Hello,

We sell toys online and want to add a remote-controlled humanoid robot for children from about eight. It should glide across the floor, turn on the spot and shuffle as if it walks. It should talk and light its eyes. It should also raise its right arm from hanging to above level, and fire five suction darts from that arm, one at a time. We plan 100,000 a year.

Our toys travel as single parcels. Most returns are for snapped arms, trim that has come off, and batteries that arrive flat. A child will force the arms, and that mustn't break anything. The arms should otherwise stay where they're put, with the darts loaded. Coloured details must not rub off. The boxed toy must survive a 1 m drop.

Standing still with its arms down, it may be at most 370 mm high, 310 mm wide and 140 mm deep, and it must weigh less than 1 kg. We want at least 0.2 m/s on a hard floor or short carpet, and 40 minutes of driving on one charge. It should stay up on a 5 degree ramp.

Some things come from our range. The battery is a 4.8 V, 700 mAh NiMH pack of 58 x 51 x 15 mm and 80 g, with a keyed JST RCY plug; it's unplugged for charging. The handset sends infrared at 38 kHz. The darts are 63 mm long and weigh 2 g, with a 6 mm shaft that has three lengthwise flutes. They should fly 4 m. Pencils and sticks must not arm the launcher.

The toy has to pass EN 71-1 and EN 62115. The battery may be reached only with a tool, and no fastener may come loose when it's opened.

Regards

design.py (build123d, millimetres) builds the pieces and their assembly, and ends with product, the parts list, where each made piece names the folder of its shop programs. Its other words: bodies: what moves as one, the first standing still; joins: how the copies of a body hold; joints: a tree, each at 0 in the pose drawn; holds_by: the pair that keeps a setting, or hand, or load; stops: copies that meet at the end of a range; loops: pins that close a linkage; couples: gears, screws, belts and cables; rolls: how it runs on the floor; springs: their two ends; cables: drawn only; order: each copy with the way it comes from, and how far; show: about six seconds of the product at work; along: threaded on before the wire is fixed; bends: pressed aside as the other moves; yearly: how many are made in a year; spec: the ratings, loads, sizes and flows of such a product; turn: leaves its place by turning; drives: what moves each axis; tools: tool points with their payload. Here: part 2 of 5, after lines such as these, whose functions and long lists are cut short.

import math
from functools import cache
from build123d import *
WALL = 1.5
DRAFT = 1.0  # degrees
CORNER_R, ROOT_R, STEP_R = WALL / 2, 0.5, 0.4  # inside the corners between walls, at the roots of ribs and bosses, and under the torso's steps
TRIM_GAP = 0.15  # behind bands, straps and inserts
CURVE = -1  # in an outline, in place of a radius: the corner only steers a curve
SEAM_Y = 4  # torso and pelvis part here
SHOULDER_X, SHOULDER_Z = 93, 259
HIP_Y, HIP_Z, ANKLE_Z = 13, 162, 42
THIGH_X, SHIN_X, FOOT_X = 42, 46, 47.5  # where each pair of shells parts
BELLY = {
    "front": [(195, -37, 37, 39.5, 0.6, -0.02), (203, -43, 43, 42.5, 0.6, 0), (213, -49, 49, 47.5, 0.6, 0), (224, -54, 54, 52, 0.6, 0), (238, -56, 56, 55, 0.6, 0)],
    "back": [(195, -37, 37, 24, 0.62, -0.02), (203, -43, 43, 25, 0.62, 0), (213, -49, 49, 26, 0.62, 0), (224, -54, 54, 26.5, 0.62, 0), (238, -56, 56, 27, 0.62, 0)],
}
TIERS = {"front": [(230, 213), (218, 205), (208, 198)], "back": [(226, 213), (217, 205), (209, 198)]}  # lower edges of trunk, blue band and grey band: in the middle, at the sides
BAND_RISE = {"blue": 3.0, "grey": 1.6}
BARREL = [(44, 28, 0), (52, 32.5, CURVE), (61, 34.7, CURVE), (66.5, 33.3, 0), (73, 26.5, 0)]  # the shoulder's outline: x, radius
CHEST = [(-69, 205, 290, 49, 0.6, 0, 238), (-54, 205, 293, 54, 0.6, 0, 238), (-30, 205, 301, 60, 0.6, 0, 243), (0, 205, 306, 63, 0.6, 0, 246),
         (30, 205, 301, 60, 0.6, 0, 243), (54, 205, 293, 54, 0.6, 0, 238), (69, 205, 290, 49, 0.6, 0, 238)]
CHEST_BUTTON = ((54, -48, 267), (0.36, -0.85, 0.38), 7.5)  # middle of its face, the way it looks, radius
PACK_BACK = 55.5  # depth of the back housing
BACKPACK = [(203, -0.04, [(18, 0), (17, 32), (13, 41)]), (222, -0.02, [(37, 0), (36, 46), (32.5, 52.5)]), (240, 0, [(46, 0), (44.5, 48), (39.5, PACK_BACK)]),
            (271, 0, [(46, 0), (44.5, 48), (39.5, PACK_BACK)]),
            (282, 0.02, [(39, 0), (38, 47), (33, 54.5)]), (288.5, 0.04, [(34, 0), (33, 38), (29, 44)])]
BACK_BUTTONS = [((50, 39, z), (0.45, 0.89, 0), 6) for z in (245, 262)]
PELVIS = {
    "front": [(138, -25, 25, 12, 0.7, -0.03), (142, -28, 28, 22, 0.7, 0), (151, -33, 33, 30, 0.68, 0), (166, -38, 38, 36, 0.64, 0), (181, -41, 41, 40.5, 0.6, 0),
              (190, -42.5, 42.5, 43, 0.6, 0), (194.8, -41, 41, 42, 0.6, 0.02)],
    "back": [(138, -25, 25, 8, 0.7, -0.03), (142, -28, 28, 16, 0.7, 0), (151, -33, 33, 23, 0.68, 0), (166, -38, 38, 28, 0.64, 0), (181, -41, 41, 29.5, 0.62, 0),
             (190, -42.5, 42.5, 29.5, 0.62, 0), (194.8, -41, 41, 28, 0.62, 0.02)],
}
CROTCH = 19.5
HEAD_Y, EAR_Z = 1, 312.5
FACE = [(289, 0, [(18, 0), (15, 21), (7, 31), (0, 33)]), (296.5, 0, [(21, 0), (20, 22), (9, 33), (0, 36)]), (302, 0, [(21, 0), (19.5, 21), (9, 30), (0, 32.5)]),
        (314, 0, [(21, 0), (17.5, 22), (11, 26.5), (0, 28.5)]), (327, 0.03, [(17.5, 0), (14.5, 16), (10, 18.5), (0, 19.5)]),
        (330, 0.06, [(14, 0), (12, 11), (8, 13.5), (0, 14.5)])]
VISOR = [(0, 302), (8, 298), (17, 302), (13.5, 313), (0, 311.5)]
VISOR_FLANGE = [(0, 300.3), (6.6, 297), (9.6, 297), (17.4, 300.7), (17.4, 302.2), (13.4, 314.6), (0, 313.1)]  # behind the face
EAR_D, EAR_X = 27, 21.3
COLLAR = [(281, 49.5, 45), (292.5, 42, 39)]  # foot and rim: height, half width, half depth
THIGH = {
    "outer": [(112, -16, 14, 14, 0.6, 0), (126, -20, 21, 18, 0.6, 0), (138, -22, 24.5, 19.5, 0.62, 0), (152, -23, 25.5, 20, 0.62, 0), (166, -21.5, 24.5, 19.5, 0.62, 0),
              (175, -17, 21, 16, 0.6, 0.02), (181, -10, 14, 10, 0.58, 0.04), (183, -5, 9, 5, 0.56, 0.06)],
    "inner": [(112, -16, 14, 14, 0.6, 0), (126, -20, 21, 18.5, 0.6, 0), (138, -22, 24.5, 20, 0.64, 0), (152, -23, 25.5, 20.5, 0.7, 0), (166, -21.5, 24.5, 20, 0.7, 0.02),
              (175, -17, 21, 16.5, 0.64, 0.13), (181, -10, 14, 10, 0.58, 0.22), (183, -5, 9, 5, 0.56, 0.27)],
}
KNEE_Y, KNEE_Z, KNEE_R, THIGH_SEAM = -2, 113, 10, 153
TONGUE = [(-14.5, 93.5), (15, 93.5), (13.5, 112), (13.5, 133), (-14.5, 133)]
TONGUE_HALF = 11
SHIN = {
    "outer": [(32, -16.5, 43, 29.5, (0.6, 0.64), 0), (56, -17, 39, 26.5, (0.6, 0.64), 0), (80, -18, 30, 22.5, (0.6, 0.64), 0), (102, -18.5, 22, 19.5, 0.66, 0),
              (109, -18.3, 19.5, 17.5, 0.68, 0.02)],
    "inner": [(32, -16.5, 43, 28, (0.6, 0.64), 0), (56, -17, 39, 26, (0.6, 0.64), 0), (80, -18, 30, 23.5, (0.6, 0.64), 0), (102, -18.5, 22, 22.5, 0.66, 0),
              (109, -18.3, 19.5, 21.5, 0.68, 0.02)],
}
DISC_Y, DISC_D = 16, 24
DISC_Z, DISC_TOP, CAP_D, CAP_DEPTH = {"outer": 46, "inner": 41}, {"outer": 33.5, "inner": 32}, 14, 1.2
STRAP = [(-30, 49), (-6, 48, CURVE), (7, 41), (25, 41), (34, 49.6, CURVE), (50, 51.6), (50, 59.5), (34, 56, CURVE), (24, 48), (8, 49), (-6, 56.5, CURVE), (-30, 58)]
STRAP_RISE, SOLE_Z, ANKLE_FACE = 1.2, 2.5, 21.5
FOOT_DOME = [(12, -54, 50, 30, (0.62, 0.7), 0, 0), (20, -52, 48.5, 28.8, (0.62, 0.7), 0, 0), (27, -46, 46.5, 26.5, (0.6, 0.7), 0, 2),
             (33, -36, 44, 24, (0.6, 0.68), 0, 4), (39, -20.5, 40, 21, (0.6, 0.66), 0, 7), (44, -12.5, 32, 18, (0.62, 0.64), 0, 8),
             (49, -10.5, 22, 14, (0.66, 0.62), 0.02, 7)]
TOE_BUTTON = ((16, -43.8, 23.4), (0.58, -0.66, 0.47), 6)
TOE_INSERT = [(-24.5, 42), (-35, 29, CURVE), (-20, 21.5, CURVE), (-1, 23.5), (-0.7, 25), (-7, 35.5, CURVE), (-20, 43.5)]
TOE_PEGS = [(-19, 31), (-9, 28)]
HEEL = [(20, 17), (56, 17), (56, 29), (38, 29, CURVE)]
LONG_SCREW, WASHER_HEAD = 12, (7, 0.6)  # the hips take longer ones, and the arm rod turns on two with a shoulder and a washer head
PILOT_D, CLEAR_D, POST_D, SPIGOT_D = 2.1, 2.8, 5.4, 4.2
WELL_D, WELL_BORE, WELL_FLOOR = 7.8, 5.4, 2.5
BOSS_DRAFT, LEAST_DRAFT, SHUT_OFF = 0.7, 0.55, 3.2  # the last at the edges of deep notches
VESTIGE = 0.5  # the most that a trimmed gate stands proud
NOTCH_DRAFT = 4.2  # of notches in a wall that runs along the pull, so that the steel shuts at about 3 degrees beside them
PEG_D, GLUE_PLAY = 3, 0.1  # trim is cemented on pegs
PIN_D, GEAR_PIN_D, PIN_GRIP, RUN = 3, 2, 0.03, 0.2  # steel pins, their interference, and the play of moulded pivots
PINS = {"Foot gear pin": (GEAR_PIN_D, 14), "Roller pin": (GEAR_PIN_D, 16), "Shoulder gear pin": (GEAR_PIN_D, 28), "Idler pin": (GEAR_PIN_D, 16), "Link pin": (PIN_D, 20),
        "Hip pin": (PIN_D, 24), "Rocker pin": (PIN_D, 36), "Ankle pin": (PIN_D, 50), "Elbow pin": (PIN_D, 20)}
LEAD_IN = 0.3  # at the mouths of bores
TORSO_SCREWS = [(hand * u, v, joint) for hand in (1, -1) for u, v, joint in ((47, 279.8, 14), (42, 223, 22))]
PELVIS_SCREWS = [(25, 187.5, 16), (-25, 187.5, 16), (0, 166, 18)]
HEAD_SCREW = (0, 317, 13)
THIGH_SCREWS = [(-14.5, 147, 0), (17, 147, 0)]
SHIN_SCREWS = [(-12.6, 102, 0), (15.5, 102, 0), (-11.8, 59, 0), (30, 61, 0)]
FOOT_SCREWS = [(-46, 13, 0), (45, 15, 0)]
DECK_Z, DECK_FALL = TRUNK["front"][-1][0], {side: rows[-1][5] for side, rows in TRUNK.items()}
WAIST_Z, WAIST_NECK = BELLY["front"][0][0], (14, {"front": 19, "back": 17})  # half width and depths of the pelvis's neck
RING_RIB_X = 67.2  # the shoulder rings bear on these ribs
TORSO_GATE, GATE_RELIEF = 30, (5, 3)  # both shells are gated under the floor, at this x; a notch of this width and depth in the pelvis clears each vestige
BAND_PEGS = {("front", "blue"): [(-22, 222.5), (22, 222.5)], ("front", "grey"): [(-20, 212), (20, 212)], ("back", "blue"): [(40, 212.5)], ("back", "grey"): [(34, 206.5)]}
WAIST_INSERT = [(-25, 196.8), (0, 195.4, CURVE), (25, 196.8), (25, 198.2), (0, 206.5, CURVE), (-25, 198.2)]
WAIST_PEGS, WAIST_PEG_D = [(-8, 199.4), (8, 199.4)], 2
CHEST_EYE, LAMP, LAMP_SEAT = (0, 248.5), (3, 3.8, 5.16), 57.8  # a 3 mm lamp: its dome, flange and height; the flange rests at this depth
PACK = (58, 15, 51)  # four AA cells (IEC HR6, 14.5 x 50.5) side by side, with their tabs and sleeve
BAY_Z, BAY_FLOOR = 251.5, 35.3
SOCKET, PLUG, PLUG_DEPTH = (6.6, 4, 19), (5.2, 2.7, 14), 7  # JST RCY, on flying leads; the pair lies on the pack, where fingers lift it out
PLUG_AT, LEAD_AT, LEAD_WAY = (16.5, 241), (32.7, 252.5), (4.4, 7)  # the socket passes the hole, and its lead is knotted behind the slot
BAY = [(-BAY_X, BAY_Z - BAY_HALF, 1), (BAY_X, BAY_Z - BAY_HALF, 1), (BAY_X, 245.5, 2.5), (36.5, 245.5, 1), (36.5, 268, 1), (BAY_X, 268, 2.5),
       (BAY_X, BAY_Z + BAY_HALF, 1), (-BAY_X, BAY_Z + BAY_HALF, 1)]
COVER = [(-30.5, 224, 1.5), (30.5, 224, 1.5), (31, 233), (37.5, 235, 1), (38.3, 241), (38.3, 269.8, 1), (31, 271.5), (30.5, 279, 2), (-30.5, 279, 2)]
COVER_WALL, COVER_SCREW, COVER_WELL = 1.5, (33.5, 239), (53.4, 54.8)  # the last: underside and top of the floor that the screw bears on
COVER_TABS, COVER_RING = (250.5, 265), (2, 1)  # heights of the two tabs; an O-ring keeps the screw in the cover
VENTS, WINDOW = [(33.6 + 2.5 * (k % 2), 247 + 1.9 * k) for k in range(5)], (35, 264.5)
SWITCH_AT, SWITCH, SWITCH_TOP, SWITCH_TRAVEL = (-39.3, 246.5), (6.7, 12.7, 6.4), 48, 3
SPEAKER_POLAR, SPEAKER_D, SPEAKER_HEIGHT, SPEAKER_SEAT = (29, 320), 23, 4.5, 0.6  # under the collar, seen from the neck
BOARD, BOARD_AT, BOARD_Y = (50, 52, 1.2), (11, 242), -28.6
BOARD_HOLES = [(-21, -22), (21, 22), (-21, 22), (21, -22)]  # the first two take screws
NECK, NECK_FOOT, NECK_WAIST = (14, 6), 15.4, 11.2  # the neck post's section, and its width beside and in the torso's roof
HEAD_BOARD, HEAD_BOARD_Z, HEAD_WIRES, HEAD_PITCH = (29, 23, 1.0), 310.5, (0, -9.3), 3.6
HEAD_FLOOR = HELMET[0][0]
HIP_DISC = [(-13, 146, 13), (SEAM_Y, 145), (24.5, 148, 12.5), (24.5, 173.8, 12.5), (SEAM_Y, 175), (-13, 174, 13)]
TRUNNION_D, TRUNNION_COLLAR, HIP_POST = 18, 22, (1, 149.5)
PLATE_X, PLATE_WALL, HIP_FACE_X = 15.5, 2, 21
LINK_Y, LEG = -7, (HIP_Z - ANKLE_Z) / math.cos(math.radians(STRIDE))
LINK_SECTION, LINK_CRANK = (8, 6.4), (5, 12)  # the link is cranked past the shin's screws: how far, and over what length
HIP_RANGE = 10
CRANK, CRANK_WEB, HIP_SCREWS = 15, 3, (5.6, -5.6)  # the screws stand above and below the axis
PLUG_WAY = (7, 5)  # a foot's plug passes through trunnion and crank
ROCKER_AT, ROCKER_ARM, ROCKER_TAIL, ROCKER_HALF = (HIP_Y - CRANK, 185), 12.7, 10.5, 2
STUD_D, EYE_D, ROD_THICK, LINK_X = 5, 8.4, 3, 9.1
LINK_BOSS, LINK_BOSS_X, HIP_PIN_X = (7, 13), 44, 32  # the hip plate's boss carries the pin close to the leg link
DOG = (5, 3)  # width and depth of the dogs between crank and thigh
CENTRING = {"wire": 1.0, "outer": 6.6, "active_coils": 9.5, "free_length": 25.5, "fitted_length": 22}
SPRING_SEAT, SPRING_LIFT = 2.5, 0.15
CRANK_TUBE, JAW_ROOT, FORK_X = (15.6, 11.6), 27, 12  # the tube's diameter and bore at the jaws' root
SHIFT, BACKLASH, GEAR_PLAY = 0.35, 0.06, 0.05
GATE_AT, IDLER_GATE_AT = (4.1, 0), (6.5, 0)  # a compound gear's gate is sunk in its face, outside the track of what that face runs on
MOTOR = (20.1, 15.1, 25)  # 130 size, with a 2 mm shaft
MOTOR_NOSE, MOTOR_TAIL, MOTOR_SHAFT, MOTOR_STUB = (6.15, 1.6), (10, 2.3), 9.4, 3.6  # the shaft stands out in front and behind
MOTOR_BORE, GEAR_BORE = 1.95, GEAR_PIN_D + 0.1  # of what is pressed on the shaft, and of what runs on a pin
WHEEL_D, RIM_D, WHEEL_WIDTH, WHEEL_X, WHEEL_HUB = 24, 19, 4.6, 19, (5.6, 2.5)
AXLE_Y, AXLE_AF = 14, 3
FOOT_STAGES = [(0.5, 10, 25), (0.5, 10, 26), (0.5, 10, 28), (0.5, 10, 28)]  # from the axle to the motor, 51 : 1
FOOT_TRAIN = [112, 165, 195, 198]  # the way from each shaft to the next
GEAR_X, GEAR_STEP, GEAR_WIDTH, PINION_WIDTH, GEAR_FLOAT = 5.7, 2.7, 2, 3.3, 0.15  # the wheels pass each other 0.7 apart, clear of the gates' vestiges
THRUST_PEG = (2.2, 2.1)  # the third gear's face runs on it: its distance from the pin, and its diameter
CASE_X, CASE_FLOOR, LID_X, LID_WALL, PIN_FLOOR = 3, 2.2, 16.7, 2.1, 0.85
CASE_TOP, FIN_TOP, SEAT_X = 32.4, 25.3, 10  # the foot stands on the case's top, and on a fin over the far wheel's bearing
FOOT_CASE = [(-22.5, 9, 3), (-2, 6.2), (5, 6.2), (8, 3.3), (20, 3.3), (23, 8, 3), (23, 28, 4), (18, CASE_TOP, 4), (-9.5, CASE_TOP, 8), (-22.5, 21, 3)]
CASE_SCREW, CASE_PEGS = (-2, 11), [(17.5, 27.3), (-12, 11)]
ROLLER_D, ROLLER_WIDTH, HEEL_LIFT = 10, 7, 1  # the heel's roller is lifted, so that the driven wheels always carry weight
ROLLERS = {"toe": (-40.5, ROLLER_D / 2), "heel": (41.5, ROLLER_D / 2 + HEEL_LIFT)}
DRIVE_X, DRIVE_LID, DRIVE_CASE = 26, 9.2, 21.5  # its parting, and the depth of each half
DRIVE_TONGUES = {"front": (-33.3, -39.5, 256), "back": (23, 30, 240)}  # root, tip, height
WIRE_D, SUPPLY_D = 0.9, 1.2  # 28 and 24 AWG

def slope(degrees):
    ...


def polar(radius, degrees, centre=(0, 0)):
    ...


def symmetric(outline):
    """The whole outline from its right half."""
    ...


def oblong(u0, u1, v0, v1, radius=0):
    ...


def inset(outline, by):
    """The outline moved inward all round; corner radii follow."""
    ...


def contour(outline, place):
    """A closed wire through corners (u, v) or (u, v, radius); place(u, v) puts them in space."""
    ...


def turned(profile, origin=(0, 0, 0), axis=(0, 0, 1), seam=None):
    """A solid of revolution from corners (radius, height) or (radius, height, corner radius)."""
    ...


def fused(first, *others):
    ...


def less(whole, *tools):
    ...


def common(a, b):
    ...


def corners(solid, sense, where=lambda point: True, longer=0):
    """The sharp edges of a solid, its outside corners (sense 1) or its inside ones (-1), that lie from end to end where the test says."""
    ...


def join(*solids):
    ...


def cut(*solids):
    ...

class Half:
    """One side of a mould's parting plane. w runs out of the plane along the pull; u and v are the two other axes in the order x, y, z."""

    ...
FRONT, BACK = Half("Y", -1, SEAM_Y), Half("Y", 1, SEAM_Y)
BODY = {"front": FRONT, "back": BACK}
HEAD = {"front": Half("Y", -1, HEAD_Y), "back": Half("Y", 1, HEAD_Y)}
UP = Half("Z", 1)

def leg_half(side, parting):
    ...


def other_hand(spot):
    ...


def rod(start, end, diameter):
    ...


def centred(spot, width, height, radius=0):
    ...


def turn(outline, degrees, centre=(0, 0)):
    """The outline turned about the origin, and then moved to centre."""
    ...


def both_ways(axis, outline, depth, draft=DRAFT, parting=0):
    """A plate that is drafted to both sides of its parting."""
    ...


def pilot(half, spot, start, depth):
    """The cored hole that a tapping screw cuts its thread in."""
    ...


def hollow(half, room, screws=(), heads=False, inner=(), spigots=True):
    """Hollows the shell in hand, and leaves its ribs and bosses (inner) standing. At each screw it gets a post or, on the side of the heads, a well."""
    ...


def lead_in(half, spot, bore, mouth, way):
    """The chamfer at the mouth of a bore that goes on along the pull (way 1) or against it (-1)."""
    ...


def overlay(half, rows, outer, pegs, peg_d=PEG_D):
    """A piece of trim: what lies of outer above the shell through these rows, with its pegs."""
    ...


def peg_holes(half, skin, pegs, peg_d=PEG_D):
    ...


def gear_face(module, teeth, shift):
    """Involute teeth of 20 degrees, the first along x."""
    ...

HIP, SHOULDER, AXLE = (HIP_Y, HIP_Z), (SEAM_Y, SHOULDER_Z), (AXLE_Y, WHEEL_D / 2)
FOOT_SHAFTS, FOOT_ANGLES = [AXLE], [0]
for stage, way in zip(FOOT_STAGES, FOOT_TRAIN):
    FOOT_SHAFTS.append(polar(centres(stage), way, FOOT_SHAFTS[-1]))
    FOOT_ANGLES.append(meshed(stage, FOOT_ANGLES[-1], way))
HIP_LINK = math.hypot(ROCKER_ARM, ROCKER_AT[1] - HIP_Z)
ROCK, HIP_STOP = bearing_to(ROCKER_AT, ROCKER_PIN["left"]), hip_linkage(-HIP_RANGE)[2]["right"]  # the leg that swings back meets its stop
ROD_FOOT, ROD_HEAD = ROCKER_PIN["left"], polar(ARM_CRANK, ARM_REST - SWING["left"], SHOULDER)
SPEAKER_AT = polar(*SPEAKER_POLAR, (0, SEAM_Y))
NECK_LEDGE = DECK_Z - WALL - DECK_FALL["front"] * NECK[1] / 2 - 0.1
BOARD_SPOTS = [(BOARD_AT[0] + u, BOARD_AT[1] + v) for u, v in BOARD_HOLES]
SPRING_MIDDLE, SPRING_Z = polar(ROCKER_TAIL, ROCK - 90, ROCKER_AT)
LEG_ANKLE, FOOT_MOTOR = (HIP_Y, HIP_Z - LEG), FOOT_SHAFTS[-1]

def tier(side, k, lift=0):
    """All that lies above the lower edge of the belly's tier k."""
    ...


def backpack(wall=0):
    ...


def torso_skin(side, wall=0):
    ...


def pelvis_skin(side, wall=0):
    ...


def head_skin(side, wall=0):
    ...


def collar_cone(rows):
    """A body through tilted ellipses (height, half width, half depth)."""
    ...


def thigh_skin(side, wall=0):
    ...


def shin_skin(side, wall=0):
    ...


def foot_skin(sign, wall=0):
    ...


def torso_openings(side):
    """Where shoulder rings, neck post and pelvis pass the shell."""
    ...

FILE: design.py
def ring_ribs(half):
    return [half.rib(centred((hand * RING_RIB_X, SHOULDER_Z), 1.3, 72)) for hand in (1, -1)]


def ring_rib_roots(shell):
    """Where the ribs meet the shoulders' cones at a sharp angle."""
    return corners(shell, -1, lambda at: 0 < abs(at.X) - RING_RIB_X < 1.3 and math.dist((at.Y, at.Z), SHOULDER) > BARREL[-1][1])


def drive_socket(side):
    """The socket that takes one tongue of the shoulder gearbox."""
    half, (_, tip, height) = BODY[side], DRIVE_TONGUES[side]
    mouth, floor = abs(tip - SEAM_Y) - 4.5, abs(tip - SEAM_Y) + 0.1
    spot = (1 - DRIVE_X, height)
    return less(half.rib(centred(spot, 4.8, 12.8), mouth), half.pad(centred(spot, 2.3, 10.3), mouth - 1, floor + 20, BOSS_DRAFT, mouth))


def trim_holes(side):
    half, belly = BODY[side], BODY[side].hull(BELLY[side])
    pegs = [(hand * u, v) for colour in BAND_RISE for u, v in BAND_PEGS[side, colour] for hand in ((1, -1) if side == "back" else (1,))]
    return peg_holes(half, belly, pegs) + peg_holes(half, belly, WAIST_PEGS, WAIST_PEG_D)


def paired_buttons(half, *buttons):
    return [half.button(*place, radius) for centre, facing, radius in buttons for place in ((centre, facing), (other_hand(centre), other_hand(facing)))]


def make_torso_front():
    room, buttons, board_w = torso_skin("front", WALL), paired_buttons(FRONT, CHEST_BUTTON), SEAM_Y - BOARD_Y
    with BuildPart() as part:
        join(torso_skin("front"), *(boss for boss, _ in buttons))
        join(common(FRONT.hull(CHEST, -0.6, across=True, level=40), FRONT.pad(oblong(-2.5, 2.5, CHEST_EYE[1] + 2.5, 264), 45, 70, 3, 62)))  # breastbone
        cut(*(dish for _, dish in buttons))
        hollow(FRONT, room, TORSO_SCREWS, inner=[*ring_ribs(FRONT), drive_socket("front"), FRONT.peg(CHEST_EYE, POST_D + 0.6, LAMP_SEAT, 70, -BOSS_DRAFT),
                                                  *(FRONT.peg(spot, POST_D, board_w, 70, -BOSS_DRAFT) for spot in BOARD_SPOTS)])
        cut(*(FRONT.button(Vector(centre) - FRONT.pull * 3, facing, CHEST_BUTTON[2] - WALL, 0.1, 14)[0]
              for centre, facing in (CHEST_BUTTON[:2], map(other_hand, CHEST_BUTTON[:2]))))
        fillet(ring_rib_roots(part.part), ROOT_R)
        fillet(corners(part.part, -1, lambda at: TIERS["front"][0][1] < at.Z < CHEST_EYE[1] - 3, longer=30), STEP_R)  # under the trunk and the chest plate
        fillet([edge for edge in corners(part.part, -1, longer=math.pi * POST_D) if edge.is_closed], ROOT_R)  # the board's posts, and the pockets behind the buttons
        cut(*(pilot(FRONT, spot, board_w - 0.1, FRONT.depth(room, spot) - board_w - 0.3) for spot in BOARD_SPOTS))
        cut(*torso_openings("front"), *trim_holes("front"), FRONT.peg(CHEST_EYE, LAMP[0] + GLUE_PLAY, LAMP_SEAT - 1, 70))
        cut(FRONT.pad(centred((SPEAKER_AT[0], DECK_Z), SPEAKER_D + 3.5, 26), -1, SEAM_Y - SPEAKER_AT[1] + SPEAKER_D / 2 + 0.5, SHUT_OFF, 0))  # room for the speaker
    return part.part


def make_torso_back():
    buttons, floor = paired_buttons(BACK, *BACK_BUTTONS), BAY_FLOOR - WALL
    room = less(torso_skin("back", WALL), BACK.eased(BACK.pad(inset(BAY, -WALL), floor, 70, -DRAFT), CORNER_R + WALL))  # round the battery bay
    room = room.fillet(ROOT_R, corners(room, 1, lambda at: at.Y > PACK_BACK - WALL and BAY[0][0] - 2 < at.X < BAY[1][0] and abs(at.Z - BAY_Z) < PACK[2] / 2 + 2.5))
    journal = CRANK_TUBE[0] / 2 + (JAW_ROOT - FORK_X + 1) * slope(LEAST_DRAFT) + 0.1
    fork = BACK.pad(centred((FORK_X, SHOULDER_Z), 1.6, 23), -5, floor + 0.5, -BOSS_DRAFT)  # carries the inner end of the left arm's crank
    inner = [*ring_ribs(BACK), drive_socket("back"), BACK.peg(COVER_SCREW, POST_D, 44, 70, -BOSS_DRAFT),
             BACK.peg(COVER_SCREW, WELL_D + 3, COVER_WELL[0] - 2.6, 70, -BOSS_DRAFT), BACK.rib(centred((BAY[1][0] + 2.5, COVER_SCREW[1]), 3, 4.6), 44),
             BACK.rib(oblong(-50, SWITCH_AT[0] + SWITCH[0] / 2 + 1.3, SWITCH_AT[1] - SWITCH[1] / 2 - 1.3, SWITCH_AT[1] + SWITCH[1] / 2 + 1.3), SWITCH_TOP - 3),
             *(BACK.rib(centred((hand * (NECK_WAIST / 2 + 1.3), NECK_LEDGE + 1.15), 2.8, 2), -1.5) for hand in (1, -1))]  # ledges for the neck post's foot
    with BuildPart() as part:
        join(torso_skin("back"), *(boss for boss, _ in buttons))
        cut(*(dish for _, dish in buttons))
        hollow(BACK, room, TORSO_SCREWS, heads=True, inner=inner)
        join(less(fork, Half("X", 1).pad([(-12, SHOULDER_Z - journal - 0.25), (SEAM_Y + journal, SHOULDER_Z - journal + 0.05, journal - 0.3),
                                          (SEAM_Y + journal, SHOULDER_Z + journal - 0.05, journal - 0.3), (-12, SHOULDER_Z + journal + 0.25)], 5, 20, 0)))
        fillet(ring_rib_roots(part.part) + corners(part.part, -1, lambda at: abs(at.X - FORK_X) < 2 and abs(at.Y - SEAM_Y - floor) < 0.01), ROOT_R)
        fillet(corners(part.part, -1, lambda at: abs(at.Z - BACKPACK[0][0]) < 2, longer=15)
               + corners(part.part, -1, lambda at: TIERS["back"][0][1] < at.Z < BACKPACK[1][0], longer=25), STEP_R)  # under the back housing and the trunk
        cut(BACK.eased(BACK.pad(BAY, BAY_FLOOR, 70, -DRAFT)), BACK.peg(COVER_SCREW, PILOT_D - 0.2, 43, 70, -LEAST_DRAFT))  # battery bay and its screw
        cut(BACK.pad(centred((LEAD_AT[0], LEAD_AT[1] + 2 + LEAD_WAY[1] / 2), *LEAD_WAY, 0.5), floor - 1, BAY_FLOOR + 1, -DRAFT),
            BACK.pad(centred((LEAD_AT[0], LEAD_AT[1] + 1), 2 * SUPPLY_D + 0.3, 4, 1), floor - 1, BAY_FLOOR + 1, -DRAFT))
        cut(BACK.peg(COVER_SCREW, WELL_D + 0.3, COVER_WELL[0], 70, -DRAFT), BACK.pad(centred((COVER_SCREW[0] - 4, COVER_SCREW[1]), 4, 5.4), COVER_WELL[0], 70, -DRAFT),
            BACK.peg(COVER_SCREW, 4.3, COVER_WELL[0] - 1.2, COVER_WELL[0] + 1, -DRAFT))
        cut(*(BACK.pad(centred((BAY[0][0] - 1.2, v), 5.4, 4.8), floor - 0.1, PACK_BACK - WALL, NOTCH_DRAFT, PACK_BACK - WALL) for v in COVER_TABS))  # pockets for the cover's tabs
        cut(BACK.pad(centred(SWITCH_AT, SWITCH[0] + GLUE_PLAY, SWITCH[1] + GLUE_PLAY), SWITCH_TOP - 4, SWITCH_TOP, 0),
            BACK.pad(centred(SWITCH_AT, 4.2, 4.5 + SWITCH_TRAVEL), SWITCH_TOP - 1, 70, -DRAFT, SWITCH_TOP))
        cut(*torso_openings("back"), *trim_holes("back"))
    return part.part


def make_battery_cover():
    """It hooks under the bay's edge with two tabs, and swings shut."""
    outline, edge, lip, (under, floor) = BACK.pad(COVER, 45, 70, true_at=PACK_BACK), BAY[0][0], PACK_BACK - WALL - RUN, COVER_WELL
    ribs = [BACK.rib(centred((u, BAY_Z), 1.2, 2 * (BAY_Z - BAY[0][1] - ROOT_R) - 0.4), BAY_FLOOR + PACK[1] + 0.2) for u in (-21, -5, PLUG_AT[0] - SOCKET[0] / 2 - 1)]
    ribs.append(BACK.rib(centred((PLUG_AT[0] + SOCKET[0] / 2 + 1, BAY_Z), 1.2, 18), BAY_FLOOR + PACK[1] + 0.2))  # they hold the pack down, and two keep the plug in its place
    tabs = [BACK.rib(oblong(edge - 1.4, edge + 3, v - 2.1, v + 2.1), lip - 1.8) for v in COVER_TABS]
    with BuildPart() as part:
        join(common(backpack(-COVER_WALL), outline))
        join(*(BACK.pad(oblong(u, u + 12, 245, 264, 1), PACK_BACK + 1, PACK_BACK + COVER_WALL + 1, 25) for u in (-27.8, 15.8)))  # grips
        cut(*(BACK.pad(oblong(edge - 4, edge + 0.7, v - 2.7, v + 2.7), lip, 70, -SHUT_OFF) for v in COVER_TABS))  # notches through which the mould forms the tabs
        cut(less(backpack(-0.03), *ribs, *tabs, BACK.peg(COVER_SCREW, WELL_D, under, 70, -DRAFT)))
        fillet(corners(part.part, -1, lambda at: abs(at.X) < -edge - 5 and at.Y < SEAM_Y + PACK_BACK + 0.1), ROOT_R)  # roots of the ribs
        cut(BACK.pad(oblong(-35, 27.5, 237.3, 238.3), PACK_BACK + 0.7, 70, -10), BACK.pad(centred(WINDOW, 2.2, 6.5), 50, 70, -DRAFT))
        cut(BACK.peg(COVER_SCREW, CLEAR_D, 45, 70), BACK.peg(COVER_SCREW, WELL_BORE, floor, 70, -DRAFT))
        cut(*(BACK.peg(spot, 1.6, PACK_BACK - 1, PACK_BACK + 3, -DRAFT) for spot in VENTS))
    return part.part

def make_switch_cap():
    with BuildPart() as part:
        with BuildSketch():
            Rectangle(3.9, 4.3)
        extrude(amount=8.5, taper=DRAFT)
        with BuildSketch():
            Rectangle(1.5 + GLUE_PLAY, 1.5 + GLUE_PLAY)
        extrude(amount=2.9, mode=Mode.SUBTRACT)
    return part.part


def belly_band(side, colour):
    half, k = BODY[side], list(BAND_RISE).index(colour)
    with BuildPart() as part:
        strip = less(tier(side, k + 1), tier(side, k, -TRIM_GAP))
        outer = common(half.hull(BELLY[side], -BAND_RISE[colour], level=TRIM_GAP), strip)
        if side == "back":
            edge = [(a[0][0] + 0.4, v) for v, _, a in BACKPACK[:2]]
            slant = (edge[1][0] - edge[0][0]) / (edge[1][1] - edge[0][1])
            outer = common(outer, half.pad([(edge[0][0] - 10 * slant + 1.2, edge[0][1] - 10), (80, edge[0][1] - 10), (80, edge[1][1] + 10),
                                            (edge[1][0] + 10 * slant + 1.2, edge[1][1] + 10)], -3, 70, true_at=20))
        join(overlay(half, BELLY[side], outer, BAND_PEGS[side, colour]))
    return part.part


def make_upper_front_band():
    return belly_band("front", "blue")


def make_lower_front_band():
    return belly_band("front", "grey")


@cache
def make_upper_left_band():
    return belly_band("back", "blue")


@cache
def make_lower_left_band():
    return belly_band("back", "grey")


def make_upper_right_band():
    return mirror(make_upper_left_band(), Plane.YZ)


def make_lower_right_band():
    return mirror(make_lower_left_band(), Plane.YZ)


def waist_insert(side):
    half = BODY[side]
    with BuildPart() as part:
        join(overlay(half, BELLY[side], common(half.hull(BELLY[side], -1.25), half.pad(WAIST_INSERT, 10, 50, true_at=BELLY[side][0][3] - 8)), WAIST_PEGS, WAIST_PEG_D))
    return part.part


def make_front_waist_insert():
    return waist_insert("front")


def make_back_waist_insert():
    return waist_insert("back")


def under_deck(lift):
    """All that lies under the torso's roof, raised by lift; level behind, where the back shell slides under the collar."""
    ridge = DECK_Z + lift
    return Half("X", 1).pad([(SEAM_Y - 80, 240), (SEAM_Y + 80, 240), (SEAM_Y + 80, ridge), (SEAM_Y, ridge),
                             (SEAM_Y - 80, ridge - 80 * DECK_FALL["front"])], -80, 80, 0)


def make_collar():
    (low, wide, deep), (high, rim_wide, rim_deep) = COLLAR

    def flank(z, by):
        return z, rim_wide + (wide - rim_wide) * (high - z) / (high - low) - by, rim_deep + (deep - rim_deep) * (high - z) / (high - low) - by

    def bowl(by):
        return collar_cone([(low - 6, rim_wide - 2.2 + by, rim_deep - 2.2 + by), (high + 1, rim_wide - 1.6 + by, rim_deep - 1.6 + by)])

    neck = (0, SEAM_Y)
    ribs = [UP.pad(turn(oblong(9, 31, -1, 1), angle, neck), 270, HEAD_FLOOR - 3, 3, 285) for angle in (195, 220, 245, 270, 295, 320, 345)]
    rings = [common(turned([(r - 0.9, 278), (r + 0.9, 278), (r + 0.3, 292), (r - 0.3, 292)], (*neck, 0), seam=(0, 1, 0)), UP.pad(oblong(-30, 30, -30, SEAM_Y - 5), 277, 293)) for r in (16, 20)]
    with BuildPart() as part:
        join(collar_cone([flank(low - 4, 0), COLLAR[1]]))
        cut(less(bowl(0), under_deck(1.6), *(common(rib, under_deck(3.4)) for rib in ribs), *(common(ring, under_deck(2.8)) for ring in rings)))
        join(UP.peg(neck, 23.5, 284, HEAD_FLOOR - 0.1, 8))
        cut(less(collar_cone([flank(low - 5, 2.2), flank(high - 6.5, 2.2)]), bowl(1.5)))  # cored from below
        cut(UP.pad(oblong(-10, 10, -70, -52.8), 270, 290, -DRAFT, 275))  # a flat for the gate
        cut(common(UP.peg(SPEAKER_AT, SPEAKER_D + 0.4, 280, 295, BOSS_DRAFT), under_deck(SPEAKER_SEAT)))
        cut(*(UP.pad(turn(oblong(22, 34, -1.7, 1.7, 1.5), 270 + hand * angle, neck), 275, 292, -SHUT_OFF, 284) for hand in (1, -1) for angle in (37.5, 62.5)))  # sound slots
        cut(under_deck(0.1), UP.peg(neck, 20.5, 280, HEAD_FLOOR - 1.8, 8), UP.pad(centred(neck, NECK_FOOT + RUN, NECK[1] + RUN), 285, 300, 0))
    return part.part


# ---------------------------------------------------------------- head
def make_neck_post():
    """It passes through the collar, and the two shells of the torso shut round its waist."""
    half, eye, wide, foot, waist = Half("Y", 1, SEAM_Y - NECK[1] / 2), HEAD_SCREW[1], NECK[0] / 2, NECK_FOOT / 2, NECK_WAIST / 2
    ledge, deck = NECK_LEDGE, DECK_Z + 0.1
    with BuildPart() as part:
        join(half.pad(symmetric([(foot - 0.6, ledge - 3), (foot, ledge - 2.2), (foot, ledge), (waist, ledge), (waist, deck), (foot, deck), (foot, HEAD_FLOOR - 0.2),
                                 (wide, HEAD_FLOOR - 0.2), (wide, eye + 6.5, 5)]), 0, NECK[1], LEAST_DRAFT))
        cut(half.pad(symmetric([(waist - 1.8, ledge - 5), (waist - 1.8, deck + 2), (wide - 1.8, deck + 3.5), (wide - 1.8, eye - 6.5)]), -1, NECK[1] - 1.8))  # way for the head's wires
        cut(half.peg(HEAD_SCREW[:2], WELL_D + 0.5, -1, NECK[1] + 1, -BOSS_DRAFT))
    return part.part


def ear_holes():
    return [rod((hand * 15, HEAD_Y, EAR_Z), (hand * 25, HEAD_Y, EAR_Z), 8 + GLUE_PLAY) for hand in (1, -1)]


def make_face():
    half, (u, v, joint) = HEAD["front"], HEAD_SCREW
    with BuildPart() as part:
        join(head_skin("front"))
        hollow(half, head_skin("front", WALL), [(u, v, joint + HEAD_BOARD[2])], spigots=False)
        cut(half.pad(symmetric(VISOR), 14, 45, true_at=25), *ear_holes())
        cut(Half("X", 1).pad([(HEAD_Y + 2, HEAD_FLOOR + 0.3), (HEAD_Y - 40, 290), (HEAD_Y - 40, 280), (HEAD_Y + 2, 280)], -30, 30, 0))  # jaw line
        cut(half.pad([(-7, 290.5), (7, 290.5), (0, 294.5)], 25, 45, -DRAFT, 33))  # chin
    return part.part


def make_helmet():
    half = HEAD["back"]
    with BuildPart() as part:
        join(head_skin("back"))
        hollow(half, head_skin("back", WALL), [HEAD_SCREW], heads=True, spigots=False)
        cut(half.pad(centred((0, HEAD_FLOOR), NECK[0] + RUN, 9), -1, SEAM_Y - HEAD_Y + NECK[1] / 2 + 0.1), *ear_holes())
    return part.part


def make_visor():
    half, outline = HEAD["front"], symmetric(VISOR)
    with BuildPart() as part:
        join(common(half.facets(FACE, 0.5), half.pad(inset(outline, GLUE_PLAY / 2), 20, 40, true_at=25)))
        join(common(half.facets(FACE, WALL + 0.04), half.pad(symmetric(VISOR_FLANGE), 20, 40, true_at=25)))
        nose = [(-7.4, 299), (0, 302.6), (7.4, 299), (7.6, 302), (0, 310.5), (-7.6, 302)]
        tip = [(-1, 303), (0, 303.4), (1, 303), (1.1, 303.6), (0, 305), (-1.1, 303.6)]
        join(Solid.make_loft([contour(corners, lambda u, v: half.at(u, v, w)) for corners, w in ((nose, 27), (inset(nose, 0.1), 31.2), (tip, 33.8))], ruled=True))
        cut(half.facets(FACE, WALL + 1.2))
    return part.part


def make_ear_disc():
    with BuildPart() as part:
        with BuildSketch(Plane.XZ):
            Polygon((0, 1.3), (2.6, 1.3), (2.75, -2.6), (3.95, -2.6), (4, 0.3), (5.5, 0.3), (5.7, 1.3), (10.2, 1.3), (11.5, 0.1), (EAR_D / 2, 0.1),
                    (EAR_D / 2 - 0.1, 1.3), (9.5, 3.9), (7.8, 3.9), (7.3, 2.9), (0, 2.9), align=None)
        revolve(axis=Axis.Z)
        with Locations((0, 0, 2.9)):
            Box(1, 13, 0.8, mode=Mode.SUBTRACT)
    return part.part


def bare_board(size, holes, hole_d=CLEAR_D):
    with BuildPart() as part:
        with BuildSketch():
            RectangleRounded(size[0], size[1], 2)
            with Locations(*holes):
                Circle(hole_d / 2, mode=Mode.SUBTRACT)
        extrude(amount=size[2])
    return part.part


def make_main_board():
    return bare_board(BOARD, [other_hand(spot) for spot in BOARD_HOLES[:2]])


def make_head_board():
    return bare_board(HEAD_BOARD, [(0, HEAD_SCREW[1] - HEAD_BOARD_Z)])


# ---------------------------------------------------------------- pelvis
def pelvis_half(side):
    half, (wide, depths) = BODY[side], WAIST_NECK
    seat = half.sign * (SPRING_MIDDLE - SEAM_Y) + SPRING_SEAT + SPRING_LIFT + CENTRING["fitted_length"]
    flange = WAIST_Z + WALL + 0.1
    with BuildPart() as part:
        join(pelvis_skin(side))
        if side == "front":
            panels = [([(13, 165.5), (27, 183.5), (38, 187.4), (47, 187.6), (47, 190.6)], -0.5), ([(9.5, 171.5), (19, 186.5), (30, 189.5), (30, 191)], -1.0)]
        else:
            panels = [([(6, 168), (19, 186), (38, 187.4), (47, 187.6), (47, 190.6)], -0.5)]
        for outline, rise in panels:
            join(common(half.hull(PELVIS[side], rise), half.pad(symmetric(outline), -3, 50, true_at=18)))
        join(half.pad(oblong(-wide, wide, WAIST_Z - 3, flange + 1), 0, depths[side]),
             half.pad(oblong(-wide - 4, wide + 4, flange, flange + 2.6), 0, depths[side] + 3, 1.2))  # neck
        hollow(half, pelvis_skin(side, WALL), PELVIS_SCREWS, heads=side == "back", inner=[half.peg((0, SPRING_Z), CENTRING["outer"] + 0.2, seat, 70, -BOSS_DRAFT)])
        join(half.peg((0, SPRING_Z), 4, seat - 2.5, seat, -5))
        cut(half.peg((0, SPRING_Z), 2, seat - 3, half.depth(pelvis_skin(side, WALL), (0, SPRING_Z)) - 0.3, BOSS_DRAFT))
        cut(half.pad(oblong(-wide + WALL, wide - WALL, WAIST_Z - 4.5, flange + 5), -1, depths[side] - WALL, NOTCH_DRAFT, 2),
            half.pad(centred((TORSO_GATE, WAIST_Z), GATE_RELIEF[0], 5), -1, GATE_RELIEF[1], NOTCH_DRAFT, 0))
        way = [(u if radius else SEAM_Y, v, radius) for u, v, radius in inset(HIP_DISC, -RUN / 2)]  # for the hip plates
        cut(*(Half("X", hand).pad(way, CROTCH - 3, HIP_FACE_X + 6, 0) for hand in (1, -1)))
    return part.part


def make_pelvis_front():
    return pelvis_half("front")


def make_pelvis_back():
    return pelvis_half("back")


def hip_plate(socket):
    """It carries one hip, the top of that leg's link and one end of the rocker's pin; the two plates are pressed together at a post."""
    out, inward, link = Half("X", 1, PLATE_X), Half("X", -1, PLATE_X), (LINK_Y, HIP_Z)
    top, deep, boss, floor = WAIST_Z - 0.6 - WALL, HIP_FACE_X - PLATE_X, centred(link, *LINK_BOSS, LINK_BOSS[0] / 2 - 0.1), HIP_PIN_X - PLATE_X
    with BuildPart() as part:
        join(out.pad([(-8, 143.2, 3), (13, 143.2, 3), (21.5, 149, 6), (25.7, 160, 8), (25.7, 173, 4), (16, top, 2), (-10, top, 2), (-15, 174, 4), (-15, 152, 6)], 0, PLATE_WALL - 0.1),
             out.pad(HIP_DISC, 1, deep))
        cut(less(out.pad(inset(HIP_DISC, WALL), -1, deep - WALL), out.peg(HIP, TRUNNION_D + 4, -2, 9, -DRAFT), out.pad(oblong(-14, 4, HIP_Z - 7, HIP_Z + 7), -2, 9, -DRAFT),
                 out.peg(HIP_POST, 7.4, -2, 9, -DRAFT)))
        join(inward.peg(HIP_POST, 7, 0, PLATE_X, BOSS_DRAFT), out.peg(ROCKER_AT, 7, 1, 4.2, DRAFT), out.pad(boss, deep - 1, LINK_BOSS_X - PLATE_X, LEAST_DRAFT, deep))
        if socket:
            cut(inward.peg(HIP_POST, SPIGOT_D - 0.05, PLATE_X - 3, PLATE_X + 1), lead_in(inward, HIP_POST, SPIGOT_D, PLATE_X, -1))
        else:
            join(inward.peg(HIP_POST, SPIGOT_D, PLATE_X, PLATE_X + 2.8))
        cut(inward.peg(HIP_POST, 3.9 if socket else 2.2, PLATE_X + 3, -deep + WALL, -LEAST_DRAFT))
        cut(out.peg(HIP, TRUNNION_D + 0.1, -1, 9, -DRAFT), out.peg(ROCKER_AT, PIN_D + 0.05, -1, 2.8))
        cut(lead_in(out, HIP, TRUNNION_D + 0.3, deep, -1), lead_in(out, ROCKER_AT, PIN_D, 0, 1))
        cut(turned([(0, floor - 2), (PIN_D / 2 - 0.4, floor - 2), (PIN_D / 2 - 0.4, floor), (PIN_D / 2 - 0.045, floor), (PIN_D / 2 - 0.045, floor + 3), (PIN_D / 2 + 0.015, floor + 9),
                    (PIN_D / 2 + 0.015, 30), (0, 30)], out.at(*link), out.pull), lead_in(out, link, PIN_D, LINK_BOSS_X - PLATE_X, -1))  # the pin is driven down a taper, and stops on a shoulder
        cut(out.pad(inset(boss, 1.9), -1, floor - WALL), out.pad(centred((LINK_Y + 6.4, HIP_Z), 5.2, 10.4, 1), -1, deep - 2))
    return part.part


def make_left_hip_plate():
    return hip_plate(False)


def make_right_hip_plate():
    return mirror(hip_plate(True), Plane.YZ)


def make_hip_crank():
    """Screwed on the thigh's trunnion; z points into the pelvis, x to the back."""
    with BuildPart() as part:
        with BuildSketch():
            Circle(TRUNNION_COLLAR / 2 + 0.5)
            with Locations((-CRANK / 2, 0)):
                SlotCenterToCenter(CRANK, EYE_D)
            RectangleRounded(*PLUG_WAY, 0.6, mode=Mode.SUBTRACT)
        extrude(amount=CRANK_WEB)
        with BuildSketch():
            with GridLocations(TRUNNION_D, 0, 2, 1):
                Rectangle(5.4, DOG[0] - 0.1)
            Circle(TRUNNION_D / 2 - 0.2, mode=Mode.INTERSECT)
        extrude(amount=-DOG[1])
        tip = CRANK_WEB + ROD_THICK + 3
        join(turned([(0, CRANK_WEB), (STUD_D / 2 + 0.04, CRANK_WEB), (STUD_D / 2 - 0.01, tip - 1), (STUD_D / 2 - 0.6, tip), (0, tip)], (-CRANK, 0, 0)))
        cut(UP.peg((-CRANK, 0), 1.9, -1, tip - 1.5, BOSS_DRAFT))
        with Locations(*((0, v) for v in HIP_SCREWS)):
            Hole(CLEAR_D / 2)
    return part.part


def make_rocker():
    left, right, seat, reach = Half("X", 1), Half("X", -1), -ROCKER_TAIL, ROCKER_ARM + 4
    outline = symmetric([(SPRING_SEAT, seat - 3.2, 1), (SPRING_SEAT, -4.5), (reach, -4, 3.6), (reach, 4, 3.6)])
    with BuildPart() as part:
        join(both_ways("X", outline, ROCKER_HALF - 0.1, LEAST_DRAFT), rod((0, -SPRING_SEAT - 2.2, seat), (0, SPRING_SEAT + 2.2, seat), 3.5))
        join(right.peg((ROCKER_ARM, 0), 6.5, 1, ROCKER_HALF))  # the seat of the arm rod's screw, which goes into the core of the stud opposite
        for half, arm in ((left, ROCKER_ARM), (right, -ROCKER_ARM)):
            join(half.peg((0, 0), 6.4, 1, PLATE_X - RUN, BOSS_DRAFT), half.peg((arm, 0), 7, 1, LINK_X - 0.15, BOSS_DRAFT))
            join(half.peg((arm, 0), STUD_D + 0.06, LINK_X - 0.2, PLATE_X - 0.4, LEAST_DRAFT), half.pad(centred((arm / 2, 0), ROCKER_ARM - 3, 2.4), 1, LINK_X - 0.4, BOSS_DRAFT))
            cut(half.peg((0, 0), PIN_D + 0.1, 0, 20, -LEAST_DRAFT), lead_in(half, (0, 0), PIN_D + 0.3, PLATE_X - RUN, -1))
            cut(pilot(half, (arm, 0), -ROCKER_HALF - 0.1, ROCKER_HALF + PLATE_X - 2))
    return part.part


def eyed_rod(length):
    with BuildPart() as part:
        with BuildSketch():
            with Locations((length / 2, 0)):
                Rectangle(length, 4.4)
            with Locations((0, 0), (length, 0)):
                Circle(EYE_D / 2)
                Circle((STUD_D + RUN) / 2, mode=Mode.SUBTRACT)
        extrude(amount=ROD_THICK / 2, both=True)
        chamfer(part.edges().filter_by(GeomType.CIRCLE).filter_by(lambda edge: edge.is_closed), LEAD_IN)
    return part.part


def make_hip_link():
    return eyed_rod(HIP_LINK)


def make_arm_rod():
    return eyed_rod(math.dist(ROD_FOOT, ROD_HEAD))


# ---------------------------------------------------------------- legs
def boss_reach(swing):
    """How far above or below the hip the hip plate's boss reaches in a thigh that has swung so far."""
    radius = LINK_BOSS[0] / 2 - 0.1
    return turn([(HIP_Y - LINK_Y - 0.1, LINK_BOSS[1] / 2 - radius)], swing)[0][1] + radius + 0.04


def thigh_half(side):
    half, inner = leg_half(side, THIGH_X), side == "inner"
    face, end = THIGH_X - HIP_FACE_X - RUN, THIGH_X - PLATE_X + RUN
    posts, room = [(HIP_Y, HIP_Z + v) for v in HIP_SCREWS], thigh_skin(side, WALL)
    with BuildPart() as part:
        join(thigh_skin(side))
        cut(less(half.pad(oblong(-30, 30, THIGH_SEAM, THIGH_SEAM + 0.8), -1, 30, -DRAFT, 0), half.hull(THIGH[side], 0.35, level=-1.5)))  # seam under the hip's cap
        join(half.pad(oblong(TONGUE[2][0] - 1.2, TONGUE[2][0] + 0.8, 111.5, 119), 0, 5.5, 9))  # plate behind the knee
        join(half.above(turned([(0, 21), (8.5, 21), (6, 25.8), (4.4, 26), (3.8, 25.2), (0, 25.05)], (THIGH_X, 0, 140), (0, 1, 0), (0, 0, 1))))  # boss behind the thigh
        if inner:
            join(half.peg(HIP, TRUNNION_COLLAR + 0.7, 0, face, DRAFT), half.peg(HIP, TRUNNION_D + 0.1, face - 1, end, DRAFT))  # trunnion
            room = fused(room, half.peg(HIP, TRUNNION_COLLAR + 0.7 - 2 * WALL, -1, face - 2, DRAFT), half.peg(HIP, TRUNNION_D - 2 * WALL, face - 3, end + 1, DRAFT))
        else:
            join(common(half.hull(THIGH[side], -0.8, level=8), half.pad(centred((2, 156), 22, 44, 10), 7, 30, 3, 18)))
            join(common(half.hull(THIGH[side], -1.4, level=9), half.pad(centred((2, 154.5), 16, 38, 7.5), 8, 30, 3, 18)))
            join(half.pad(centred((2, 152.5), 10.5, 30, 5), 15, 22.6, 6, 22))
            cut(half.pad(centred((2, 152.5), 4.6, 23, 2.2), 21.5, 25, -15))
        webs = [half.pad(centred((HIP_Y, HIP_Z + v + math.copysign(2.5, v)), POST_D, POST_D + 5, 2.4), end - LONG_SCREW + 2, 40, -BOSS_DRAFT, end) for v in HIP_SCREWS]
        guides = [half.rib(centred((LINK_Y + LINK_CRANK[0] + 0.17 + sign * (LINK_SECTION[0] / 2 + 1.1), 141), 1.1, 4), 3) for sign in (1, -1)]  # they park the link's eye before its pin
        hollow(half, room, THIGH_SCREWS, heads=inner, inner=webs if inner else guides)
        if inner:
            cut(*(half.peg(spot, PILOT_D, end + 0.1, end - LONG_SCREW, -LEAST_DRAFT) for spot in posts))
            cut(*(half.pad(centred((HIP_Y + sign * TRUNNION_D / 2, HIP_Z), 6, DOG[0]), end - DOG[1] - 0.2, end + 1, 0) for sign in (1, -1)))
            wide = LINK_BOSS[0] / 2
            slot = oblong(LINK_Y - wide - 0.5, LINK_Y + wide + 1.1, HIP_Z - boss_reach(HIP_RANGE + 0.6), HIP_Z + boss_reach(HIP_STOP), wide - 0.1)
            cut(half.pad(slot, 10, 30, -LEAST_DRAFT, face))  # its ends stop the hip on the hip plate's boss
        cut(half.pad(oblong(-30, 30, 80, 107.3), -1, TONGUE_HALF - WALL - 0.05))  # the tongue ends in two cheeks, notched round the shin's bosses
        if inner:
            cut(half.pad(oblong(-30, -11.2, 80, 107), 5, 15, DRAFT, 9))
        cut(*(half.peg((u, v), WELL_D + LEAST_DRAFT if inner else POST_D + 0.35, 5, 15) for u, v, _ in SHIN_SCREWS[:2]),
            half.peg((KNEE_Y, KNEE_Z + 1.5), PEG_D + GLUE_PLAY, 5, 15))
    return part.part


@cache
def make_left_outer_thigh():
    return thigh_half("outer")


@cache
def make_left_inner_thigh():
    return thigh_half("inner")


def make_right_outer_thigh():
    return mirror(make_left_outer_thigh(), Plane.YZ)


def make_right_inner_thigh():
    return mirror(make_left_inner_thigh(), Plane.YZ)


def make_knee_piece():
    with BuildPart() as part:
        join(turned([(0, 0), (KNEE_R, 0), (KNEE_R - 0.1, 1), (KNEE_R - 0.5, 6.4, CURVE), (0, 6.8)]))
        cut(less(turned([(0, -1), (KNEE_R - 1.5, -1), (KNEE_R - 1.6, 1), (KNEE_R - 2, 4.9, CURVE), (0, 5.3)]), UP.peg((0, 1.5), 4, -2, 9, -DRAFT)))
        join(UP.peg((0, 1.5), PEG_D, -2, 1))
        cut(UP.pad(oblong(-15, 15, -15, SHIN["outer"][-1][0] + 0.2 - KNEE_Z), -1, 9, -DRAFT, 0))
    return part.part


def shin_half(side):
    half, inner, disc, top = leg_half(side, SHIN_X), side == "inner", (DISC_Y, DISC_Z[side]), DISC_TOP[side]
    face = ANKLE_FACE + RUN + half.sign * (FOOT_X - SHIN_X)
    tongue = TONGUE_HALF + 0.15 - half.sign * (SHIN_X - THIGH_X)
    with BuildPart() as part:
        join(shin_skin(side), common(half.hull(SHIN[side], -STRAP_RISE), half.pad(STRAP, -3, 40, true_at=0)))  # the ankle's band is a rib of the shell
        join(turned([(0, 20), (DISC_D / 2 + 0.2, 20), (DISC_D / 2, top, 2), (0, top)], half.at(*disc), half.pull))
        cut(less(fused(*(half.pad(oblong(u, 45, v, v + 1.6), -1, 30, -DRAFT, 0) for u, v in ((29, 70), (27, 74.5), (25, 79)))), half.hull(SHIN[side], -0.1, level=-2)))  # flutes in the calf
        room = fused(shin_skin(side, WALL), half.peg(disc, DISC_D - 3, 15, top - CAP_DEPTH - 1.2, DRAFT), half.pad(oblong(0, 32, 20, SHIN[side][0][0] + 1), 10, 27))
        hollow(half, room, SHIN_SCREWS, heads=inner, inner=[half.peg(LEG_ANKLE, 7, face, 40, -BOSS_DRAFT)])
        notch = half.pad(oblong(TONGUE[0][0] - 0.3, TONGUE[2][0] + 0.7, 106.5, 120), -1, tongue, true_at=0)  # for the thigh's tongue, whose taper it follows
        cut(common(notch, half.pad(oblong(TONGUE[0][0] - 0.3, TONGUE[2][0] + 0.7, 90, 130), -2, 20, 8, tongue - TONGUE_HALF)) if inner else notch)
        cut(half.peg(LEG_ANKLE, PIN_D + 0.05, face - 1, PINS["Ankle pin"][1] / 2 + face - ANKLE_FACE), lead_in(half, LEG_ANKLE, PIN_D, face, 1),
            half.peg(LEG_ANKLE, PIN_D - 0.5, face, top - CAP_DEPTH - 1.2, DRAFT))
        cut(half.peg(disc, CAP_D + GLUE_PLAY, top - CAP_DEPTH, top + 1))
        cut(half.peg(disc, 2, top - CAP_DEPTH - VESTIGE, top, -30))  # a dimple clears the cap's gate
    return part.part


@cache
def make_left_outer_shin():
    return shin_half("outer")


@cache
def make_left_inner_shin():
    return shin_half("inner")


def make_right_outer_shin():
    return mirror(make_left_outer_shin(), Plane.YZ)


def make_right_inner_shin():
    return mirror(make_left_inner_shin(), Plane.YZ)


def make_ankle_cap():
    with BuildPart() as part:
        with BuildSketch(Plane.XZ):
            Polygon((0, 0), (CAP_D / 2, 0), (CAP_D / 2 - 0.05, CAP_DEPTH - 0.1), (0, CAP_DEPTH + 0.2), align=None)
        revolve(axis=Axis.Z)
    return part.part


def make_leg_link():
    """The parallel link; it hangs along -y from its upper eye, and x points to the back."""
    (wide, thick), (aside, run), eyes = LINK_SECTION, LINK_CRANK, [(0, 0), (0, -LEG)]
    top = [(aside - wide / 2, -run - 1, 10), (-5.2, 2.6, 3.4), (2.3, 4.7, 3.4), (aside + wide / 2, 1 - run, 10)]
    outline = top + [(u, -LEG - v, radius) for u, v, radius in reversed(top)]
    with BuildPart() as part:
        join(both_ways("Z", outline, thick / 2))
        for half in (UP, Half("Z", -1)):
            cut(less(half.pad(inset(outline, 1.5), 0.7, 4, -DRAFT), *(half.peg(eye, 6.6, 0, 5, DRAFT) for eye in eyes)))
            cut(*(lead_in(half, eye, PIN_D + 0.1, thick / 2, -1) for eye in eyes))
        cut(*(UP.peg(eye, PIN_D + 0.1, -4, 4) for eye in eyes))
    return part.part


# ---------------------------------------------------------------- feet
@cache
def foot_outside(sign):
    half, (centre, facing, radius) = Half("X", sign), TOE_BUTTON
    boss, dish = half.button((sign * centre[0], *centre[1:]), (sign * facing[0], *facing[1:]), radius, 0.05, 10.5)
    with BuildPart() as part:
        join(foot_skin(sign), boss, half.peg((HIP_Y, ANKLE_Z), 7.5, 14, ANKLE_FACE, 3))
        join(common(half.hull(FOOT_DOME, -0.9), half.pad(HEEL, -3, 40, true_at=0)))
        cut(dish)
    return part.part

def foot_half(sign, heads):
    half, rollers, link, ankle = Half("X", sign), ROLLERS.values(), (LINK_Y, ANKLE_Z), (HIP_Y, ANKLE_Z)
    gearbox, pegs, seat = (LID_X + LID_WALL, CASE_PEGS, CASE_TOP - (SEAT_X - CASE_X) * slope(BOSS_DRAFT)) if sign > 0 else (-CASE_X, CASE_PEGS[:1], FIN_TOP - (SEAT_X + CASE_X) * slope(BOSS_DRAFT))
    cheek, tail = LINK_SECTION[1] / 2 + RUN, MOTOR[2] + MOTOR_TAIL[1] - CASE_X + 0.1
    inner = [*(half.peg(spot, 5, ROLLER_WIDTH / 2 + RUN, 40, -BOSS_DRAFT) for spot in rollers), half.peg(link, 6.5, cheek, 40, -BOSS_DRAFT),
             half.peg(ankle, 6.5, SEAT_X, 40, -BOSS_DRAFT)]
    inner += [half.peg(spot, 4, max(gearbox + 0.05, -3), 40, -BOSS_DRAFT) for spot in pegs]
    inner.append(half.rib(turn(symmetric([(4, 0), (4, 1.3), (0.65, 1.3), (0.65, ANKLE_Z - seat)]), 0, (HIP_Y, seat + 0.04)), SEAT_X + 0.3))  # the seat that brings the weight from the ankle to the gearbox
    if sign < 0:
        inner.append(half.tube(FOOT_MOTOR, 6.4, 3.6, tail, 40))  # it holds the motor by its boss, clear of the shaft
    with BuildPart() as part:
        join(foot_outside(sign))
        hollow(half, foot_skin(sign, WALL), FOOT_SCREWS, heads, inner)
        if sign < 0:
            join(half.peg(pegs[0], 3.95, gearbox + 0.05, 0, -BOSS_DRAFT))
        join(*(half.peg(spot, 2.6, gearbox - 2, gearbox + 1) for spot in pegs))  # they locate the gearbox
        cut(half.pad(oblong(AXLE_Y - 10.5, AXLE_Y + 10.5, 0, 5.5), -1, WHEEL_X + WHEEL_WIDTH + 1.3, SHUT_OFF, WHEEL_X + WHEEL_WIDTH),
            *(half.pad(oblong(y - 5.7, y + 5.7, 0, 9), -1, ROLLER_WIDTH / 2 + RUN) for y, _ in rollers))
        cut(*(half.peg(spot, GEAR_PIN_D + 0.1, 2, 8.2, LEAST_DRAFT) for spot in rollers), half.peg(link, PIN_D + 0.16, 2, 10.2, LEAST_DRAFT), lead_in(half, link, PIN_D + 0.1, cheek, 1),
            half.peg(ankle, PIN_D + 0.08, ANKLE_FACE - 2, 25), half.peg(ankle, PIN_D + 0.08, ANKLE_FACE - 2, SEAT_X - 1, BOSS_DRAFT))
        cut(half.pad([(LINK_Y - 4, ANKLE_Z - 0.5), (LINK_Y + 7, ANKLE_Z - 0.5), (LINK_Y + 9, ANKLE_Z + 8), (LINK_Y - 12, ANKLE_Z + 8)], -1, cheek - 0.05),
            half.pad(oblong(LINK_Y + 8, HIP_Y - 4, 45, 52), -1, 7))  # ways for the link and the wires
        cut(*peg_holes(half, foot_skin(sign), TOE_PEGS))
    return part.part


def make_left_outer_foot():
    return foot_half(1, False)


def make_left_inner_foot():
    return foot_half(-1, True)


def make_right_outer_foot():
    return foot_half(-1, False)


def make_right_inner_foot():
    return foot_half(1, True)


@cache
def make_left_toe_insert():
    half = Half("X", 1)
    with BuildPart() as part:
        join(overlay(half, FOOT_DOME, common(half.hull(FOOT_DOME, -1.5), half.pad(TOE_INSERT, 6, 40, true_at=20)), TOE_PEGS))
    return part.part


def make_right_toe_insert():
    return mirror(make_left_toe_insert(), Plane.YZ)


def motor_outline(play=0):
    """The section of a 130 motor, flats above and below."""
    radius, flat = MOTOR[0] / 2 + play, MOTOR[1] / 2 + play
    corner = math.sqrt(radius**2 - flat**2)
    return Face(Wire([edge for s in (1, -1) for edge in (Edge.make_three_point_arc((s * corner, -s * flat), (s * radius, 0), (s * corner, s * flat)),
                                                         Edge.make_line((s * corner, s * flat), (-s * corner, s * flat)))]))


def make_foot_gearcase():
    tub, cradle, deep, tube = Half("X", 1, CASE_X), Half("X", -1, CASE_X), LID_X - CASE_X, CASE_X + WHEEL_X - 0.3
    pocket, face = centred(FOOT_MOTOR, MOTOR[0] + 0.2, MOTOR[1] + 0.2, 4), GEAR_X - CASE_X - GEAR_FLOAT
    thrust = [tub.peg(spot, 4.05, 0, face + GEAR_STEP * (k < 3), BOSS_DRAFT) for k, spot in enumerate(FOOT_SHAFTS[1:4], 1)]  # the gears' faces run on these
    thrust.append(tub.peg(polar(THRUST_PEG[0], FOOT_TRAIN[1] + 180, FOOT_SHAFTS[1]), THRUST_PEG[1], 0, face + 2 * GEAR_STEP, BOSS_DRAFT))
    with BuildPart() as part:
        join(tub.pad(FOOT_CASE, 0, deep, BOSS_DRAFT), tub.pad(inset(pocket, -1.4), 0, CASE_FLOOR, BOSS_DRAFT), cradle.pad(inset(pocket, -1.4), 0, 10, BOSS_DRAFT))
        join(cradle.peg(AXLE, 8.6, 0, tube, LEAST_DRAFT), cradle.pad(oblong(AXLE_Y - 1, AXLE_Y + 1, AXLE[1], FIN_TOP), 0, tube - 0.3, BOSS_DRAFT))
        fillet(corners(part.part, -1, lambda at: abs(at.X - CASE_X) < 0.01 and at.Y > AXLE_Y - 6), ROOT_R)  # roots of tube and fin
        cut(less(tub.eased(tub.pad(inset(FOOT_CASE, 1.4), CASE_FLOOR, deep + 1, -LEAST_DRAFT)), tub.post(CASE_SCREW, POST_D - 0.05, CASE_FLOOR, deep + 2, BOSS_DRAFT), *thrust),
            tub.eased(cradle.pad(pocket, 0, 13, -LEAST_DRAFT), beyond=-1))
        cut(cradle.peg(AXLE, WHEEL_HUB[0] + RUN, tube, -CASE_FLOOR - 1, -LEAST_DRAFT), tub.peg(FOOT_MOTOR, MOTOR_NOSE[0] + 0.1, -1, CASE_FLOOR + 1))
        cut(*(tub.peg(spot, GEAR_PIN_D - PIN_GRIP, PIN_FLOOR, face + GEAR_STEP + 0.1) for spot in FOOT_SHAFTS[1:4]), tub.peg(CASE_SCREW, PILOT_D, deep, 2, -LEAST_DRAFT),
            tub.peg(CASE_PEGS[0], 2.7, -1, CASE_FLOOR + 1))
    return part.part


def make_foot_gearlid():
    out = Half("X", 1, LID_X)
    with BuildPart() as part:
        join(out.pad(inset(FOOT_CASE, 0.15), 0, LID_WALL))
        cut(out.peg(AXLE, WHEEL_HUB[0] + RUN, -1, 4), out.peg(CASE_SCREW, CLEAR_D, -1, 4), *(out.peg(spot, 2.7, -1, 4) for spot in CASE_PEGS))
        join(*(out.peg(spot, 4, GEAR_X + (3 - k) * GEAR_STEP + GEAR_WIDTH + PINION_WIDTH + GEAR_FLOAT - LID_X, 0, -BOSS_DRAFT) for k, spot in enumerate(FOOT_SHAFTS[1:4], 1)))  # they stop the gears' ends
        cut(*(out.peg(spot, GEAR_BORE, -8, LID_WALL - PIN_FLOOR) for spot in FOOT_SHAFTS[1:4]))
    return part.part


def compound_gear(wheel_stage, pinion_stage, wheel_width, length, gate=GATE_AT):
    """A wheel with the next stage's pinion on it; it runs on a 2 mm pin."""
    with BuildPart() as part:
        extrude(gear_face(wheel_stage[0], wheel_stage[2], -SHIFT), wheel_width, (0, 0, 1))
        extrude(Plane.XY.offset(wheel_width) * gear_face(pinion_stage[0], pinion_stage[1], SHIFT), length - wheel_width, (0, 0, 1))
        cut(UP.peg(gate, 2, 0, 0.6, 10), UP.peg((0, 0), GEAR_BORE, 0, length), lead_in(UP, (0, 0), GEAR_BORE - LEAD_IN / 2, 0, 1))
    return part.part


def make_foot_gear():
    return compound_gear(FOOT_STAGES[3], FOOT_STAGES[2], GEAR_WIDTH, GEAR_WIDTH + PINION_WIDTH)


def make_third_foot_gear():
    return compound_gear(FOOT_STAGES[1], FOOT_STAGES[0], GEAR_WIDTH, GEAR_WIDTH + PINION_WIDTH)
